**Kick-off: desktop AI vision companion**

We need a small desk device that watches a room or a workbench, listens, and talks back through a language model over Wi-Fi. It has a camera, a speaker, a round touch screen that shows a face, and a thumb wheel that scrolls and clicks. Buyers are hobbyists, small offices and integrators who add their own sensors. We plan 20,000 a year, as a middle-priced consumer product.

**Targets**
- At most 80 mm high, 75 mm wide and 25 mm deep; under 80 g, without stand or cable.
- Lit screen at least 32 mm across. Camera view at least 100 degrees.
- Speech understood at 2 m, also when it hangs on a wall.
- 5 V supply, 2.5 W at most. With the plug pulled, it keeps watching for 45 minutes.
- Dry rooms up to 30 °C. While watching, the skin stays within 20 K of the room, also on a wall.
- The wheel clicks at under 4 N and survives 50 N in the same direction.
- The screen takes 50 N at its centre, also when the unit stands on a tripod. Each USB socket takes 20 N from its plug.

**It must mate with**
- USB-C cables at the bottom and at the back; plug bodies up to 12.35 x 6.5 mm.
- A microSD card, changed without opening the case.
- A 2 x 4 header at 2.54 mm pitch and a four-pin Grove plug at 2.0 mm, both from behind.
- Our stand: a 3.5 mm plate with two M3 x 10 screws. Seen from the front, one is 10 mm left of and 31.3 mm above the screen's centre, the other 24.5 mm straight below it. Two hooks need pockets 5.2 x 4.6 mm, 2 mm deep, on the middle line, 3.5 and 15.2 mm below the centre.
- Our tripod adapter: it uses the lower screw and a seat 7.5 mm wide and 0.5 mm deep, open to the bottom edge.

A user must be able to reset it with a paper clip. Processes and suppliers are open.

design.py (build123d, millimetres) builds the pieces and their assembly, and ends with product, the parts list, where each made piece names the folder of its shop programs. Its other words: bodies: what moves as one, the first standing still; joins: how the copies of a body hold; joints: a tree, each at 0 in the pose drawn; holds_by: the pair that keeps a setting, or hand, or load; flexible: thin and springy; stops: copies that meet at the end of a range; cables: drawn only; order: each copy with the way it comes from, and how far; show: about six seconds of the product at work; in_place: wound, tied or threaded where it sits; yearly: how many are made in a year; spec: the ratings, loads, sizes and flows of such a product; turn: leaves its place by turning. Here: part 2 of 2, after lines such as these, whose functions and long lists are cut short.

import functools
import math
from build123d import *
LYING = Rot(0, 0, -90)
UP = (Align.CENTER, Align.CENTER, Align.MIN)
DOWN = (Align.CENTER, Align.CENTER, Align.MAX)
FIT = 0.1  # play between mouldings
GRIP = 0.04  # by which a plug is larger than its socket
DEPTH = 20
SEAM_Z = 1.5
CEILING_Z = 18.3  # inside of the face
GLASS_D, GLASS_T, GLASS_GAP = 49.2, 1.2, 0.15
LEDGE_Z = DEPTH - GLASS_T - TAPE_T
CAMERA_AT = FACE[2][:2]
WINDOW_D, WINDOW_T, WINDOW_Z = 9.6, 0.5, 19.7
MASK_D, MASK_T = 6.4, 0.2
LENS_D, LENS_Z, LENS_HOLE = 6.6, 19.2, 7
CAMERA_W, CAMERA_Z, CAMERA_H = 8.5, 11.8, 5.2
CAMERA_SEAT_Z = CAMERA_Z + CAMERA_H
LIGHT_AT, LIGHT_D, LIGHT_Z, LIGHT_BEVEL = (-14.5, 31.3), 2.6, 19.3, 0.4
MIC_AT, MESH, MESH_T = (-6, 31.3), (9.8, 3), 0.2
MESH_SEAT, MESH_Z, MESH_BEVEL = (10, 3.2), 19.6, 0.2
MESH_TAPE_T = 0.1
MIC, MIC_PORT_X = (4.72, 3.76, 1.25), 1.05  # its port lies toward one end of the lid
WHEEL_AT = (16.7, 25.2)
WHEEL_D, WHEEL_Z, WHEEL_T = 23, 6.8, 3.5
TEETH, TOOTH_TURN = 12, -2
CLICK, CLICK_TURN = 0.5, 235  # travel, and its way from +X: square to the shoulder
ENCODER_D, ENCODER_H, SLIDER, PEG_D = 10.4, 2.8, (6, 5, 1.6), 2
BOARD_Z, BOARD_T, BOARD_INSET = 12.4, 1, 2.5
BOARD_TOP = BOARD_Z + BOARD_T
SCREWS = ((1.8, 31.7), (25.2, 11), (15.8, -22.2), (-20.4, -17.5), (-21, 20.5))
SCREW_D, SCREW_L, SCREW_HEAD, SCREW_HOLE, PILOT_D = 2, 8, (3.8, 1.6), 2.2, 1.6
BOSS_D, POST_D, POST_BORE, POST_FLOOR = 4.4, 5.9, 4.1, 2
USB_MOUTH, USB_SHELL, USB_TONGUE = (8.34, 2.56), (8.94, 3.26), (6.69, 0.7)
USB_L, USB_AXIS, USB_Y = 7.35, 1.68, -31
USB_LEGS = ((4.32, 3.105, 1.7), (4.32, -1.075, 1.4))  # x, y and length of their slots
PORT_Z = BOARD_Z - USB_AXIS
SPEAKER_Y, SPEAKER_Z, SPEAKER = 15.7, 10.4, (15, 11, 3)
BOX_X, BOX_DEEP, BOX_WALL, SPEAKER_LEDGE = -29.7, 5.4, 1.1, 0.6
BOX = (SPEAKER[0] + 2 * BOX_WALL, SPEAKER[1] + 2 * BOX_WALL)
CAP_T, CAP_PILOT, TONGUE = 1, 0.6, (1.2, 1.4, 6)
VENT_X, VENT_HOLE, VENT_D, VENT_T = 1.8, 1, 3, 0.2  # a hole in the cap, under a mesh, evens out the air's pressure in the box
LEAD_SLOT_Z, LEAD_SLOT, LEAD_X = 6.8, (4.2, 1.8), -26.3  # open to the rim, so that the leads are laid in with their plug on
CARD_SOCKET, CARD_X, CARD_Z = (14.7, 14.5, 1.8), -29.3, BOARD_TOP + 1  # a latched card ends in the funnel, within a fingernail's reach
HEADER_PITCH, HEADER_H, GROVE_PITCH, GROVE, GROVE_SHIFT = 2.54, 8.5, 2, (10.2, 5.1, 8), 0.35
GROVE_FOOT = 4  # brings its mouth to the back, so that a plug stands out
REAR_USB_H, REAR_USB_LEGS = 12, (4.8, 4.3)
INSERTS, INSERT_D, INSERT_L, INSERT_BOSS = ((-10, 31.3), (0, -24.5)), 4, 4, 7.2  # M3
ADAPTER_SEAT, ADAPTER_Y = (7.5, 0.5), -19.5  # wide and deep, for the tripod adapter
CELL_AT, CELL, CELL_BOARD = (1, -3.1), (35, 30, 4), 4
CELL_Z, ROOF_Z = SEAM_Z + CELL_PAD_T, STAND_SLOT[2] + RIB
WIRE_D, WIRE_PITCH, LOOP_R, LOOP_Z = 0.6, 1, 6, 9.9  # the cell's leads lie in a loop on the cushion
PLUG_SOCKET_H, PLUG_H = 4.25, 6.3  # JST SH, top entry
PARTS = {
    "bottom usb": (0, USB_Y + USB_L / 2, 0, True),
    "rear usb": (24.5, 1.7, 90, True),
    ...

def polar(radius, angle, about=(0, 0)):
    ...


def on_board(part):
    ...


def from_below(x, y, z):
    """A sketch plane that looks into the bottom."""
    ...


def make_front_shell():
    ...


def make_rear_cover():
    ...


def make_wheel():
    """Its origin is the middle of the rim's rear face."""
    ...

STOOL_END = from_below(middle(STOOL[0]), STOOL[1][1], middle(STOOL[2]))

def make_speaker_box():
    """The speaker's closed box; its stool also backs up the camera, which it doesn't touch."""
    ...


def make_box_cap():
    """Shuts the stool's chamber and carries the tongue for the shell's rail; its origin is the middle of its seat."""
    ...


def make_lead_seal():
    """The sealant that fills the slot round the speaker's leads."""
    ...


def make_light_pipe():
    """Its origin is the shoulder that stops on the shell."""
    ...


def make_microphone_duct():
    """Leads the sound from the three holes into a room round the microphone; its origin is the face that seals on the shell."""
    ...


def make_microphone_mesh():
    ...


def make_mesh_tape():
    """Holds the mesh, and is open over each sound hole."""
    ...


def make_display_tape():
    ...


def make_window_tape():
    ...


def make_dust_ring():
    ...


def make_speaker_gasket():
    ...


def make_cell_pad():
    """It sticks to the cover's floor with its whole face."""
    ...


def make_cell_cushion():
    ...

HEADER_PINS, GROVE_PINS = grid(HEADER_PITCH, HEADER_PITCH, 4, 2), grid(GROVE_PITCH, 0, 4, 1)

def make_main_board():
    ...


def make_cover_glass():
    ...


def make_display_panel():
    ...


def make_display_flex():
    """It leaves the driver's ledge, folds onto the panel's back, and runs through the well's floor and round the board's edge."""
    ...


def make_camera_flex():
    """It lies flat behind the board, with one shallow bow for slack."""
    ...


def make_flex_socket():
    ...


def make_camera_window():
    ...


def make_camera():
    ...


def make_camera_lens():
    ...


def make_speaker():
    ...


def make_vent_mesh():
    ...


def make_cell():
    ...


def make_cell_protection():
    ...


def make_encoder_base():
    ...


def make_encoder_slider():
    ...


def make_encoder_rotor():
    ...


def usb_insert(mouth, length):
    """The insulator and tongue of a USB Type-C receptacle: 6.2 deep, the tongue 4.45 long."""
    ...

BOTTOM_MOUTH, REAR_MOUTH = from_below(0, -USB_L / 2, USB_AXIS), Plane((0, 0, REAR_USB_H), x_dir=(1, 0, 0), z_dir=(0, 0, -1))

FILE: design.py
def make_bottom_usb_socket():
    with BuildPart() as shell:
        with BuildSketch(BOTTOM_MOUTH):
            SlotOverall(*USB_SHELL)
        extrude(amount=USB_L)
        for x, y, length in USB_LEGS:
            with Locations((x, y, USB_AXIS), (-x, y, USB_AXIS)):
                Box(0.28, length - 0.5, USB_AXIS + 0.9, align=DOWN)
        with Locations((0, 1.2, 0)):
            Box(5, 4, 0.2, align=UP)
        with BuildSketch(BOTTOM_MOUTH):
            SlotOverall(*USB_MOUTH)
        extrude(amount=USB_L, mode=Mode.SUBTRACT)
    return shell.part


def make_bottom_usb_tongue():
    return usb_insert(BOTTOM_MOUTH, USB_L)


def make_rear_usb_socket():
    with BuildPart() as shell:
        with BuildSketch():
            SlotOverall(*USB_SHELL)
        extrude(amount=REAR_USB_H)
        Box(REAR_USB_LEGS[0] + 1, REAR_USB_LEGS[1] + 0.5, 0.8, align=UP)
        with GridLocations(*REAR_USB_LEGS, 2, 2):
            Cylinder(0.25, BOARD_T + 0.3, align=DOWN)
        with BuildSketch():
            SlotOverall(*USB_MOUTH)
        extrude(amount=REAR_USB_H, mode=Mode.SUBTRACT)
    return shell.part


def make_rear_usb_tongue():
    return usb_insert(REAR_MOUTH, REAR_USB_H)


def make_header():
    with BuildPart() as header:  # takes square pins of 0.64 at 2.54 pitch
        Box(4 * HEADER_PITCH, 5, HEADER_H, align=UP)
        with Locations(*HEADER_PINS):
            Box(0.6, 0.25, BOARD_T + 1, align=DOWN)
        with Locations(*[(*pin, HEADER_H) for pin in HEADER_PINS]):
            Box(0.9, 0.9, 6.5, align=DOWN, mode=Mode.SUBTRACT)
    return header.part


def make_grove_socket():
    with BuildPart() as grove:  # Grove: four pins at 2.0 pitch
        with Locations((0, GROVE_SHIFT)):
            Box(*GROVE[:2], GROVE_FOOT + GROVE[2], align=UP)
        chamfer(grove.edges().group_by(Axis.Z)[-1], 0.3)
        with Locations((0, GROVE_SHIFT, GROVE_FOOT + GROVE[2])):
            Box(GROVE[0] - 1.4, GROVE[1] - 1.4, GROVE[2] - 2, align=DOWN, mode=Mode.SUBTRACT)
            Box(5, GROVE[1], GROVE[2] - 3, align=(Align.CENTER, Align.MIN, Align.MAX), mode=Mode.SUBTRACT)  # key
        with Locations(*[(*pin, -BOARD_T - 1) for pin in GROVE_PINS]):
            Box(0.5, 0.5, GROVE_FOOT + GROVE[2], align=UP)
    return grove.part


def make_card_socket():
    with BuildPart() as socket:  # takes a microSD card, 15 x 11 x 1
        Box(*CARD_SOCKET, align=UP)
        with Locations((0, -CARD_SOCKET[1] / 2, CARD_Z - BOARD_TOP)):
            Box(11.2, CARD_SOCKET[1] - 1.5, 1.1, align=(Align.CENTER, Align.MIN, Align.CENTER), mode=Mode.SUBTRACT)
        with BuildSketch(from_below(0, -CARD_SOCKET[1] / 2, CARD_Z - BOARD_TOP)):  # flared mouth
            Rectangle(11.7, 1.6)
        extrude(amount=0.6, taper=23, mode=Mode.SUBTRACT)
    return socket.part


def make_reset_switch():
    with BuildPart() as switch:
        Box(4.5, 2.6, 3.3, align=UP)
        with BuildSketch(Plane.XZ):
            with Locations((0, USB_AXIS)):
                Circle(0.9)
        extrude(amount=2.1)
    return switch.part


def make_microphone():
    with BuildPart() as microphone:
        Box(*MIC, align=UP)
        with Locations((MIC_PORT_X, 0, MIC[2])):
            Cylinder(0.4, 0.5, align=DOWN, mode=Mode.SUBTRACT)
    return microphone.part


def make_status_led():
    with BuildPart() as led:
        Box(2.2, 2, 0.85, align=UP)
    return led.part


def plug_socket(ways):
    with BuildPart() as socket:
        Box(ways * WIRE_PITCH + 2, 2.9, PLUG_SOCKET_H, align=UP)
        with Locations((0, 0, PLUG_SOCKET_H)):
            Box(ways * WIRE_PITCH + 0.8, 1.8, PLUG_SOCKET_H - 1, align=DOWN, mode=Mode.SUBTRACT)
            Box(0.8, 1.2, PLUG_SOCKET_H - 1, align=(Align.CENTER, Align.MIN, Align.MAX), mode=Mode.SUBTRACT)  # key
    return socket.part


def plug(ways):
    with BuildPart() as body:
        with Locations((0, 0, PLUG_SOCKET_H)):
            Box(ways * WIRE_PITCH + 2, 2.8, PLUG_H - PLUG_SOCKET_H, align=UP)
            Box(ways * WIRE_PITCH + 0.8 + GRIP, 1.8 + GRIP, PLUG_SOCKET_H - 1.2, align=DOWN)
            Box(0.7, 1.15, PLUG_SOCKET_H - 1.2, align=(Align.CENTER, Align.MIN, Align.MAX))
    return body.part


def make_cell_socket():
    return plug_socket(3)


def make_cell_plug():
    return plug(3)


def make_speaker_socket():
    return plug_socket(2)


def make_speaker_plug():
    return plug(2)


def make_case_screw():
    with BuildPart() as screw:
        Cylinder(SCREW_HEAD[0] / 2, SCREW_HEAD[1], align=UP)
        fillet(screw.edges().group_by(Axis.Z)[-1], 0.7)
        Cylinder(SCREW_D / 2, SCREW_L, align=DOWN)
        chamfer(screw.edges().group_by(Axis.Z)[0], 1.6, 0.8, reference=screw.faces().filter_by(GeomType.CYLINDER).sort_by(Axis.Z)[0])
        with Locations((0, 0, SCREW_HEAD[1])):
            Box(2, 0.5, 1, align=DOWN, mode=Mode.SUBTRACT)
            Box(0.5, 2, 1, align=DOWN, mode=Mode.SUBTRACT)
    return screw.part


def make_insert():
    with BuildPart() as insert:
        Cylinder(INSERT_D / 2, INSERT_L, align=DOWN)
        Cylinder(1.5, INSERT_L, align=DOWN, mode=Mode.SUBTRACT)
    return insert.part


if __name__ == "__main__":
    screw, insert, flex_socket = make_case_screw(), make_insert(), make_flex_socket()
    cell_place = Pos(*CELL_AT, CELL_Z)
    facing_left = Plane((BOX_X, SPEAKER_Y, SPEAKER_Z), x_dir=(0, 1, 0), z_dir=(-1, 0, 0)).location
    assembly = Compound(children=[
        LYING * make_front_shell(),  # Front shell-1
        LYING * make_rear_cover(),  # Rear cover-1
        LYING * Pos(*WHEEL_AT, WHEEL_Z) * Rot(0, 0, TOOTH_TURN) * make_wheel(),  # Wheel-1
        LYING * Pos(0, 0, BOARD_Z) * make_main_board(),  # Main board-1
        LYING * make_speaker_box(),  # Speaker box-1
        LYING * STOOL_END.location * make_box_cap(),  # Box cap-1
        LYING * STOOL_END.location * Pos(VENT_X, 0, CAP_T) * make_vent_mesh(),  # Vent mesh-1
        LYING * make_lead_seal(),  # Lead seal-1
        LYING * Pos(*LIGHT_AT, CEILING_Z) * make_light_pipe(),  # Light pipe-1
        LYING * Pos(*MIC_AT, CEILING_Z) * make_microphone_duct(),  # Microphone duct-1
        LYING * Pos(*MIC_AT, MESH_Z + MESH_TAPE_T) * make_microphone_mesh(),  # Microphone mesh-1
        LYING * Pos(*MIC_AT, MESH_Z) * make_mesh_tape(),  # Mesh tape-1
        LYING * Pos(0, 0, LEDGE_Z) * make_display_tape(),  # Display tape-1
        LYING * Pos(*CAMERA_AT, WINDOW_Z - MASK_T) * make_window_tape(),  # Window tape-1
        LYING * Pos(*CAMERA_AT, CAMERA_SEAT_Z) * make_dust_ring(),  # Dust ring-1
        LYING * facing_left * make_speaker_gasket(),  # Speaker gasket-1
        LYING * Pos(*CELL_AT, SEAM_Z) * make_cell_pad(),  # Cell pad-1
        LYING * cell_place * Pos(CELL_BOARD / 2, 0, CELL[2]) * make_cell_cushion(),  # Cell cushion-1
        LYING * Pos(0, 0, DEPTH - GLASS_T) * make_cover_glass(),  # Cover glass-1
        LYING * Pos(0, 0, DEPTH - GLASS_T) * make_display_panel(),  # Display panel-1
        LYING * make_display_flex(),  # Display flex-1
        LYING * Pos(*CAMERA_AT, WINDOW_Z) * make_camera_window(),  # Camera window-1
        LYING * Pos(*CAMERA_AT, CAMERA_Z) * make_camera(),  # Camera-1
        LYING * Pos(*CAMERA_AT, LENS_Z - 0.4) * make_camera_lens(),  # Camera lens-1
        LYING * make_camera_flex(),  # Camera flex-1
        LYING * facing_left * make_speaker(),  # Speaker-1
        LYING * cell_place * make_cell(),  # Cell-1
        LYING * cell_place * make_cell_protection(),  # Cell protection-1
        LYING * on_board("encoder") * make_encoder_base(),  # Encoder base-1
        LYING * on_board("encoder") * make_encoder_slider(),  # Encoder slider-1
        LYING * Pos(*WHEEL_AT, BOARD_Z) * Rot(0, 0, TOOTH_TURN) * Rot(0, 180, 0) * make_encoder_rotor(),  # Encoder rotor-1
        LYING * on_board("bottom usb") * make_bottom_usb_socket(),  # Bottom USB socket-1
        LYING * on_board("bottom usb") * make_bottom_usb_tongue(),  # Bottom USB tongue-1
        LYING * on_board("rear usb") * make_rear_usb_socket(),  # Rear USB socket-1
        LYING * on_board("rear usb") * make_rear_usb_tongue(),  # Rear USB tongue-1
        LYING * on_board("header") * make_header(),  # Header-1
        LYING * on_board("grove") * make_grove_socket(),  # Grove socket-1
        LYING * on_board("card") * make_card_socket(),  # Card socket-1
        LYING * on_board("reset") * make_reset_switch(),  # Reset switch-1
        LYING * on_board("microphone") * make_microphone(),  # Microphone-1
        LYING * on_board("light") * make_status_led(),  # Status LED-1
        *[LYING * on_board(part) * flex_socket for part in ("display", "camera")],  # Flex socket
        LYING * on_board("cell") * make_cell_socket(),  # Cell socket-1
        LYING * on_board("cell") * make_cell_plug(),  # Cell plug-1
        LYING * on_board("speaker") * make_speaker_socket(),  # Speaker socket-1
        LYING * on_board("speaker") * make_speaker_plug(),  # Speaker plug-1
        *[LYING * Pos(*at, BOARD_Z - POST_FLOOR) * Rot(180, 0, 0) * screw for at in SCREWS],  # Case screw
        *[LYING * Pos(*at, z) * Rot(180, 0, 0) * insert for at, z in zip(INSERTS, (0, ADAPTER_SEAT[1]))],  # Insert
    ])


def lying(x, y, z):
    """A point or direction of the face's frame, in the product's."""
    return [y, -x, z]


def wire(colour, *points):
    return {"d": WIRE_D, "finish": f"{colour} plastic", "through": [["body", lying(*at), lying(*way)] for at, way in points]}


def cell_lead(colour, k):
    """From the protection board in a loop on the cushion, long enough to lay the cover beside the shell; then over the fence and up into the plug."""
    plug_x, low, r = PARTS["cell"][0], PARTS["cell"][1] + k * WIRE_PITCH, LOOP_R - k * WIRE_PITCH
    start, high, turn, mouth = CELL_AT[0] + (CELL_BOARD - CELL[0]) / 2, low + 2 * r, CELL_AT[0] - 3, BOARD_Z - PLUG_H
    return wire(colour, ((start - 0.5, high, CELL_Z + CELL[2] - 0.2), (0, 0, 1)), ((start + 2, high, LOOP_Z), (1, 0, 0)), ((turn, high, LOOP_Z), (1, 0, 0)), ((turn + r, low + r, LOOP_Z), (0, -1, 0)),
                ((turn, low, LOOP_Z), (-1, 0, 0)), ((plug_x + 7.2, low, LOOP_Z), (-1, 0, 0)), ((plug_x + 4, low, mouth), (0, 0, -1)), ((plug_x + 2, low, mouth - 2), (-1, 0, 0)),
                ((plug_x, low, mouth), (0, 0, 1)))


def speaker_lead(colour, k):
    """From the speaker's back through the seal, then behind the board and up into the plug."""
    z, (plug_x, plug_y), mouth = LEAD_SLOT_Z + k * (WIRE_D + 2 * FIT), PARTS["speaker"][:2], BOARD_Z - PLUG_H
    box_end, x = SPEAKER_Y - BOX[0] / 2, plug_x - k * WIRE_PITCH
    return wire(colour, ((LEAD_X, box_end + 3, z), (0, -1, 0)), ((LEAD_X, box_end - 0.5, z), (0, -1, 0)), ((LEAD_X, plug_y + 2.5, z - 1.5), (0, -1, -0.8)),
                ((LEAD_X + 2.3, plug_y, z - 3.3), (1, 0, 0)), ((x, plug_y, mouth), (0, 0, 1)))


WHITE, BLACK = "#f0f0f4 plastic", "black plastic"
DISPLAY = "round touch LCD 1.45 inch, 412 x 412, 3.3 V, with bonded cover glass and flex"
CAMERA = "camera module OV5647, 5 MP, 120 degrees, 2.8 V, with flex"
POUCH = "lithium pouch cell 403035, 3.7 V, 400 mAh, with protection board and thermistor"
ENCODER = "edge-drive rotary encoder, 15 detents, with sprung push switch 2.5 N, stroke 0.7"
BOTTOM_USB, REAR_USB = "USB-C receptacle, 16 pins, horizontal, 5 V 3 A", "USB-C receptacle, vertical, 12 high, 5 V 3 A"
REAR, FRONT = [0, 0, -1], [0, 0, 1]
SOLDERED_REAR = ["Header-1", "Grove socket-1", "Reset switch-1", "Flex socket-1", "Flex socket-2", "Cell socket-1", "Speaker socket-1"]
SOLDERED_FRONT = ["Card socket-1", "Microphone-1", "Status LED-1"]
CASE_SCREWS = [f"Case screw-{k + 1}" for k in range(len(SCREWS))]

product = {
    "name": "Desktop AI vision companion",
    "yearly": 20000,
    "pieces": {
        "Front shell": {"folder": "front_shell", "material": "PC-ABS", "finish": WHITE},
        "Rear cover": {"folder": "rear_cover", "material": "PC-ABS", "finish": WHITE},
        "Wheel": {"folder": "wheel", "material": "ABS", "finish": "#1d1e22 plastic"},
        "Main board": {"folder": "main_board", "material": "FR4", "finish": BLACK},
        "Speaker box": {"folder": "speaker_box", "material": "ABS", "finish": BLACK},
        "Box cap": {"folder": "box_cap", "material": "ABS", "finish": BLACK},
        "Light pipe": {"folder": "light_pipe", "material": "PC", "finish": "clear"},
        "Microphone duct": {"folder": "microphone_duct", "material": "silicone", "finish": "black rubber"},
        "Microphone mesh": {"folder": "microphone_mesh", "material": "fabric", "finish": "#45454a fabric"},
        "Mesh tape": {"folder": "mesh_tape", "material": "PET", "finish": "clear"},
        "Display tape": {"folder": "display_tape", "material": "foam", "finish": "black foam"},
        "Window tape": {"folder": "window_tape", "material": "PET", "finish": BLACK},
        "Dust ring": {"folder": "dust_ring", "material": "foam", "finish": "black foam"},
        "Speaker gasket": {"folder": "speaker_gasket", "material": "foam", "finish": "black foam"},
        "Cell pad": {"folder": "cell_pad", "material": "foam", "finish": "black foam"},
        "Cell cushion": {"folder": "cell_cushion", "material": "foam", "finish": "black foam"},
        "Lead seal": {"bought": "UV-curing acrylic sealant, one drop", "material": "acrylic", "finish": BLACK, "grams": 0.01},
        "Vent mesh": {"bought": "self-adhesive acoustic vent 3 x 0.2, mesh of 260 rayl", "material": "fabric", "finish": "#45454a fabric", "grams": 0.001},
        "Cover glass": {"bought": DISPLAY, "material": "glass", "finish": "#17181d plastic", "grams": 5.7},
        "Display panel": {"bought": DISPLAY, "material": "glass and plastic", "finish": "dark grey plastic", "grams": 5},
        "Display flex": {"bought": DISPLAY, "material": "copper on polyimide", "finish": "#b8801e plastic", "grams": 0.2, "flexible": True},
        "Camera window": {"bought": "toughened glass disc 9.6 x 0.5", "material": "glass", "finish": "smoked glass", "grams": 0.1},
        "Camera": {"bought": CAMERA, "material": "plastic", "finish": "#3a393e plastic", "grams": 0.9},
        "Camera lens": {"bought": CAMERA, "material": "glass", "finish": "#0c0c14 plastic", "grams": 0.001},
        "Camera flex": {"bought": CAMERA, "material": "copper on polyimide", "finish": "#b8801e plastic", "grams": 0.05, "flexible": True},
        "Speaker": {"bought": "micro speaker 15 x 11 x 3, 8 ohm, 1 W", "material": "steel and plastic", "finish": "steel", "grams": 1.5},
        "Cell": {"bought": POUCH, "material": "cell in aluminium foil", "finish": "aluminium", "grams": 7.5},
        "Cell protection": {"bought": POUCH, "material": "polyimide tape over a board", "finish": "#d9a520 plastic", "grams": 0.7},
        "Encoder base": {"bought": ENCODER, "material": "plastic with metal contacts", "finish": BLACK, "grams": 0.4},
        "Encoder slider": {"bought": ENCODER, "material": "acetal (POM)", "finish": "grey plastic", "grams": 0.05},
        "Encoder rotor": {"bought": ENCODER, "material": "acetal (POM)", "finish": BLACK, "grams": 0.15},
        "Bottom USB socket": {"bought": BOTTOM_USB, "material": "stainless steel 304", "finish": "stainless steel", "grams": 0.5},
        "Bottom USB tongue": {"bought": BOTTOM_USB, "material": "plastic with metal contacts", "finish": BLACK, "grams": 0.2},
        "Rear USB socket": {"bought": REAR_USB, "material": "stainless steel 304", "finish": "stainless steel", "grams": 0.8},
        "Rear USB tongue": {"bought": REAR_USB, "material": "plastic with metal contacts", "finish": BLACK, "grams": 0.4},
        "Header": {"bought": "pin header, female 2x4, 2.54 mm pitch, 8.5 mm high, short tails", "material": "plastic with metal contacts", "finish": BLACK, "grams": 0.5},
        "Grove socket": {"bought": "Grove socket, 4 pins, 2.0 mm pitch, vertical, on a 4 mm stand-off", "material": "plastic with metal contacts", "finish": "#e8e4d4 plastic", "grams": 0.6},
        "Card socket": {"bought": "microSD socket, push-push, surface mount", "material": "stainless steel 304", "finish": "stainless steel", "grams": 0.7},
        "Reset switch": {"bought": "side-push tactile switch 4.5 x 3.3, 1.6 N", "material": "plastic with metal contacts", "finish": "grey plastic", "grams": 0.1},
        "Microphone": {"bought": "MEMS microphone MP45DT02, top port, 3.3 V", "material": "metal can", "finish": "brass", "grams": 0.05},
        "Status LED": {"bought": "RGB LED WS2812B-2020-V6, 3.3 to 5.3 V, 0.1 W", "material": "plastic with metal contacts", "finish": "white plastic", "grams": 0.01},
        "Flex socket": {"bought": "board-to-board connector Molex SlimStack 502426, 24 ways, 0.4 mm pitch", "material": "plastic with metal contacts", "finish": BLACK, "grams": 0.03},
        "Cell socket": {"bought": "JST SH socket BM03B, 3 ways, 1 A", "material": "plastic with metal contacts", "finish": "#e8e4d4 plastic", "grams": 0.1},
        "Cell plug": {"bought": "JST SH plug SHR-03, 3 ways, 1 A", "material": "plastic with metal contacts", "finish": "white plastic", "grams": 0.05},
        "Speaker socket": {"bought": "JST SH socket BM02B, 2 ways, 1 A", "material": "plastic with metal contacts", "finish": "#e8e4d4 plastic", "grams": 0.08},
        "Speaker plug": {"bought": "JST SH plug SHR-02, 2 ways, 1 A", "material": "plastic with metal contacts", "finish": "white plastic", "grams": 0.04},
        "Case screw": {"bought": "TAPPING 2x8"},
        "Insert": {"bought": "INSERT M3x4"},
    },
    "bodies": {"body": ["Front shell-1"], "slider": ["Encoder slider-1"], "wheel": ["Wheel-1", "Encoder rotor-1"]},
    "joins": [
        *[[part, "Main board-1", "solder"] for part in (*SOLDERED_REAR, *SOLDERED_FRONT, "Encoder base-1", "Bottom USB socket-1", "Rear USB socket-1")],
        ["Wheel-1", "Encoder rotor-1", "press"],  # on crush ribs; the hexagon carries the torque, and the cover keeps the wheel on
        ["Light pipe-1", "Front shell-1", "press"], ["Camera-1", "Front shell-1", "press"],  # on crush ribs
        ["Microphone duct-1", "Front shell-1", "press"],
        ["Insert-1", "Rear cover-1", "press"], ["Insert-2", "Rear cover-1", "press"],
        ["Display tape-1", "Front shell-1", "glue"], ["Cover glass-1", "Display tape-1", "glue"],
        ["Window tape-1", "Front shell-1", "glue"], ["Camera window-1", "Window tape-1", "glue"],
        ["Mesh tape-1", "Front shell-1", "glue"], ["Microphone mesh-1", "Mesh tape-1", "glue"],
        ["Speaker-1", "Speaker box-1", "glue"], ["Speaker gasket-1", "Speaker box-1", "glue"],
        ["Box cap-1", "Speaker box-1", "glue"], ["Vent mesh-1", "Box cap-1", "glue"], ["Lead seal-1", "Speaker box-1", "glue"], ["Dust ring-1", "Camera-1", "glue"],
        ["Cell pad-1", "Rear cover-1", "glue"], ["Cell-1", "Cell pad-1", "glue"], ["Cell cushion-1", "Cell-1", "glue"],
        ["Cell protection-1", "Cell-1", "solder"],  # the cell's maker welds its tabs to this board and tapes it down
        ["Display flex-1", "Flex socket-1", "press"], ["Camera flex-1", "Flex socket-2", "press"],  # gripped by the sockets' sprung contacts
        ["Bottom USB tongue-1", "Bottom USB socket-1", "press"], ["Rear USB tongue-1", "Rear USB socket-1", "press"],  # staked in by the socket's maker
        ["Cell plug-1", "Cell socket-1", "press"], ["Speaker plug-1", "Speaker socket-1", "press"],  # a friction lock that comes apart by hand
    ],
    "joints": [
        {"name": "click", "type": "slide", "on": "body", "moves": "slider", "at": lying(*WHEEL_AT, BOARD_Z - ENCODER_H / 2), "axis": lying(*polar(1, CLICK_TURN), 0), "range": [0, CLICK], "holds_by": ["Encoder slider-1", "Encoder base-1"]},
        {"name": "scroll", "type": "hinge", "on": "slider", "moves": "wheel", "at": lying(*WHEEL_AT, BOARD_Z - ENCODER_H / 2), "axis": FRONT, "holds_by": ["Encoder rotor-1", "Encoder slider-1"]},
    ],

    "stops": [{"joint": "click", "at": 0, "between": ["Encoder slider-1", "Encoder base-1"]}, {"joint": "click", "at": CLICK, "between": ["Wheel-1", "Front shell-1"]}],
    # Rails: 5 V, 1 A from either USB-C socket or the header, each behind a 3 A diode, through a 1.1 A resettable fuse;
    # 3.7 V, 400 mAh from the cell (three leads: plus, thermistor, minus) behind its protection and a 1.1 A resettable fuse, charged at 0.2 A;
    # 4.3 V from the inlet or else the cell's voltage, for amplifier and converters, and through a load switch for backlight and status LED;
    # 3.3 V, 0.6 A from a step-down converter, and for header and Grove socket behind a 0.35 A resettable fuse; 3 V, always on, for the clock;
    # 1.8 V, 0.3 A from a second one for camera and vision processor, which makes its own 0.9 V of it; 2.8 V, 0.1 A for the camera.
    # The display and the camera hang on their flexes, the speaker (8 ohm, 1 W) on two leads from its amplifier.
    # Encoder, microphone, status LED and reset switch are soldered to the board. There is no motor, so no stop button.
    "cables": [cell_lead("red", -1), cell_lead("white", 0), cell_lead("black", 1), speaker_lead("black", -0.5), speaker_lead("red", 0.5)],
    "order": [
        {"group": "board", "steps": [
            {"put": ["Main board-1"]},
            {"put": SOLDERED_FRONT, "from": FRONT, "travel": 10},
            {"put": SOLDERED_REAR, "from": REAR, "travel": 10},
            {"put": ["Bottom USB socket-1", "Bottom USB tongue-1"], "from": REAR, "travel": 10},
            {"put": ["Rear USB socket-1", "Rear USB tongue-1"], "from": REAR, "travel": 15},
            {"put": ["Encoder base-1", "Encoder slider-1", "Encoder rotor-1"], "from": REAR, "travel": 18},
        ]},
        {"group": "camera", "steps": [
            {"put": ["Camera-1", "Camera lens-1", "Camera flex-1"]},
            {"put": ["Dust ring-1"], "from": FRONT, "travel": 10},
        ]},
        {"group": "speaker", "steps": [
            {"put": ["Speaker box-1"]},
            {"put": ["Box cap-1"], "from": lying(0, 1, 0), "travel": 10},
            {"put": ["Vent mesh-1"], "from": lying(0, 1, 0), "travel": 10},
            {"put": ["Speaker-1"], "from": lying(-1, 0, 0), "travel": 10},
            {"put": ["Lead seal-1"], "in_place": "poured"},
            {"put": ["Speaker gasket-1"], "from": lying(-1, 0, 0), "travel": 10},
        ]},
        {"group": "back", "steps": [
            {"put": ["Rear cover-1"]},
            {"put": ["Insert-1", "Insert-2"], "from": REAR, "travel": 10},
            {"put": ["Cell pad-1"], "from": FRONT, "travel": 15},
            {"put": ["Cell-1", "Cell protection-1"], "from": FRONT, "travel": 15},
            {"put": ["Cell cushion-1"], "from": FRONT, "travel": 15},
        ]},
        {"put": ["Front shell-1"]},
        {"put": ["Display tape-1", "Window tape-1", "Mesh tape-1"], "from": FRONT, "travel": 10},
        {"put": ["Camera window-1", "Microphone mesh-1"], "from": FRONT, "travel": 10},
        {"put": ["Cover glass-1", "Display panel-1"], "from": FRONT, "travel": 15},
        # From here on the shell lies on its face, and all comes from behind
        {"put": ["Light pipe-1", "Microphone duct-1"], "from": REAR, "travel": 25},
        {"put": ["@board"], "turn": {"at": lying(0, USB_Y + 0.3, PORT_Z), "axis": lying(-1, 0, 0), "angle": 14}, "path": [lying(0, 1.3, -0.3), [0, 0, -25]]},
        {"put": ["Display flex-1"], "in_place": "threaded"},  # it comes fixed to the display, stands upright in the board's notch, and is only folded over and pressed home here
        {"put": ["@camera"], "from": REAR, "travel": 25},
        {"put": ["@speaker"], "from": REAR, "travel": 25},
        {"put": ["Wheel-1"], "from": REAR, "travel": 15},
        {"put": ["Cell plug-1", "Speaker plug-1"], "from": REAR, "travel": 15},  # they come crimped to their leads; the cover lies beside the shell meanwhile
        {"put": ["@back"], "from": REAR, "travel": 20},
        {"put": CASE_SCREWS, "from": REAR, "travel": 20},
    ],
    "show": [
        {"move": {"click": CLICK}, "seconds": 0.5},
        {"light": True, "seconds": 0.7},
        {"move": {"click": 0}, "seconds": 0.3},
        {"move": {"scroll": -360}, "seconds": 2.2},
        {"move": {"scroll": -120}, "seconds": 1.5},
        {"move": {"click": CLICK}, "seconds": 0.4},
        {"move": {"click": 0}, "seconds": 0.4},
    ],
    "spec": {"size": [69, 65, 20], "grams": 65, "volts": 5, "watts": 2.5, "mates": [["Insert-1", "M3"], ["Insert-2", "M3"]], "loads": [
        {"on": "Wheel-1", "newtons": 50, "way": lying(*polar(1, CLICK_TURN), 0)},  # a thumb's full force
        {"on": "Cover glass-1", "newtons": 50, "way": REAR},
        {"on": "Bottom USB socket-1", "newtons": 20, "way": lying(0, 1, 0)},  # the most that a Type-C plug takes to go in
        {"on": "Rear USB socket-1", "newtons": 20, "way": FRONT},
    ]},
}
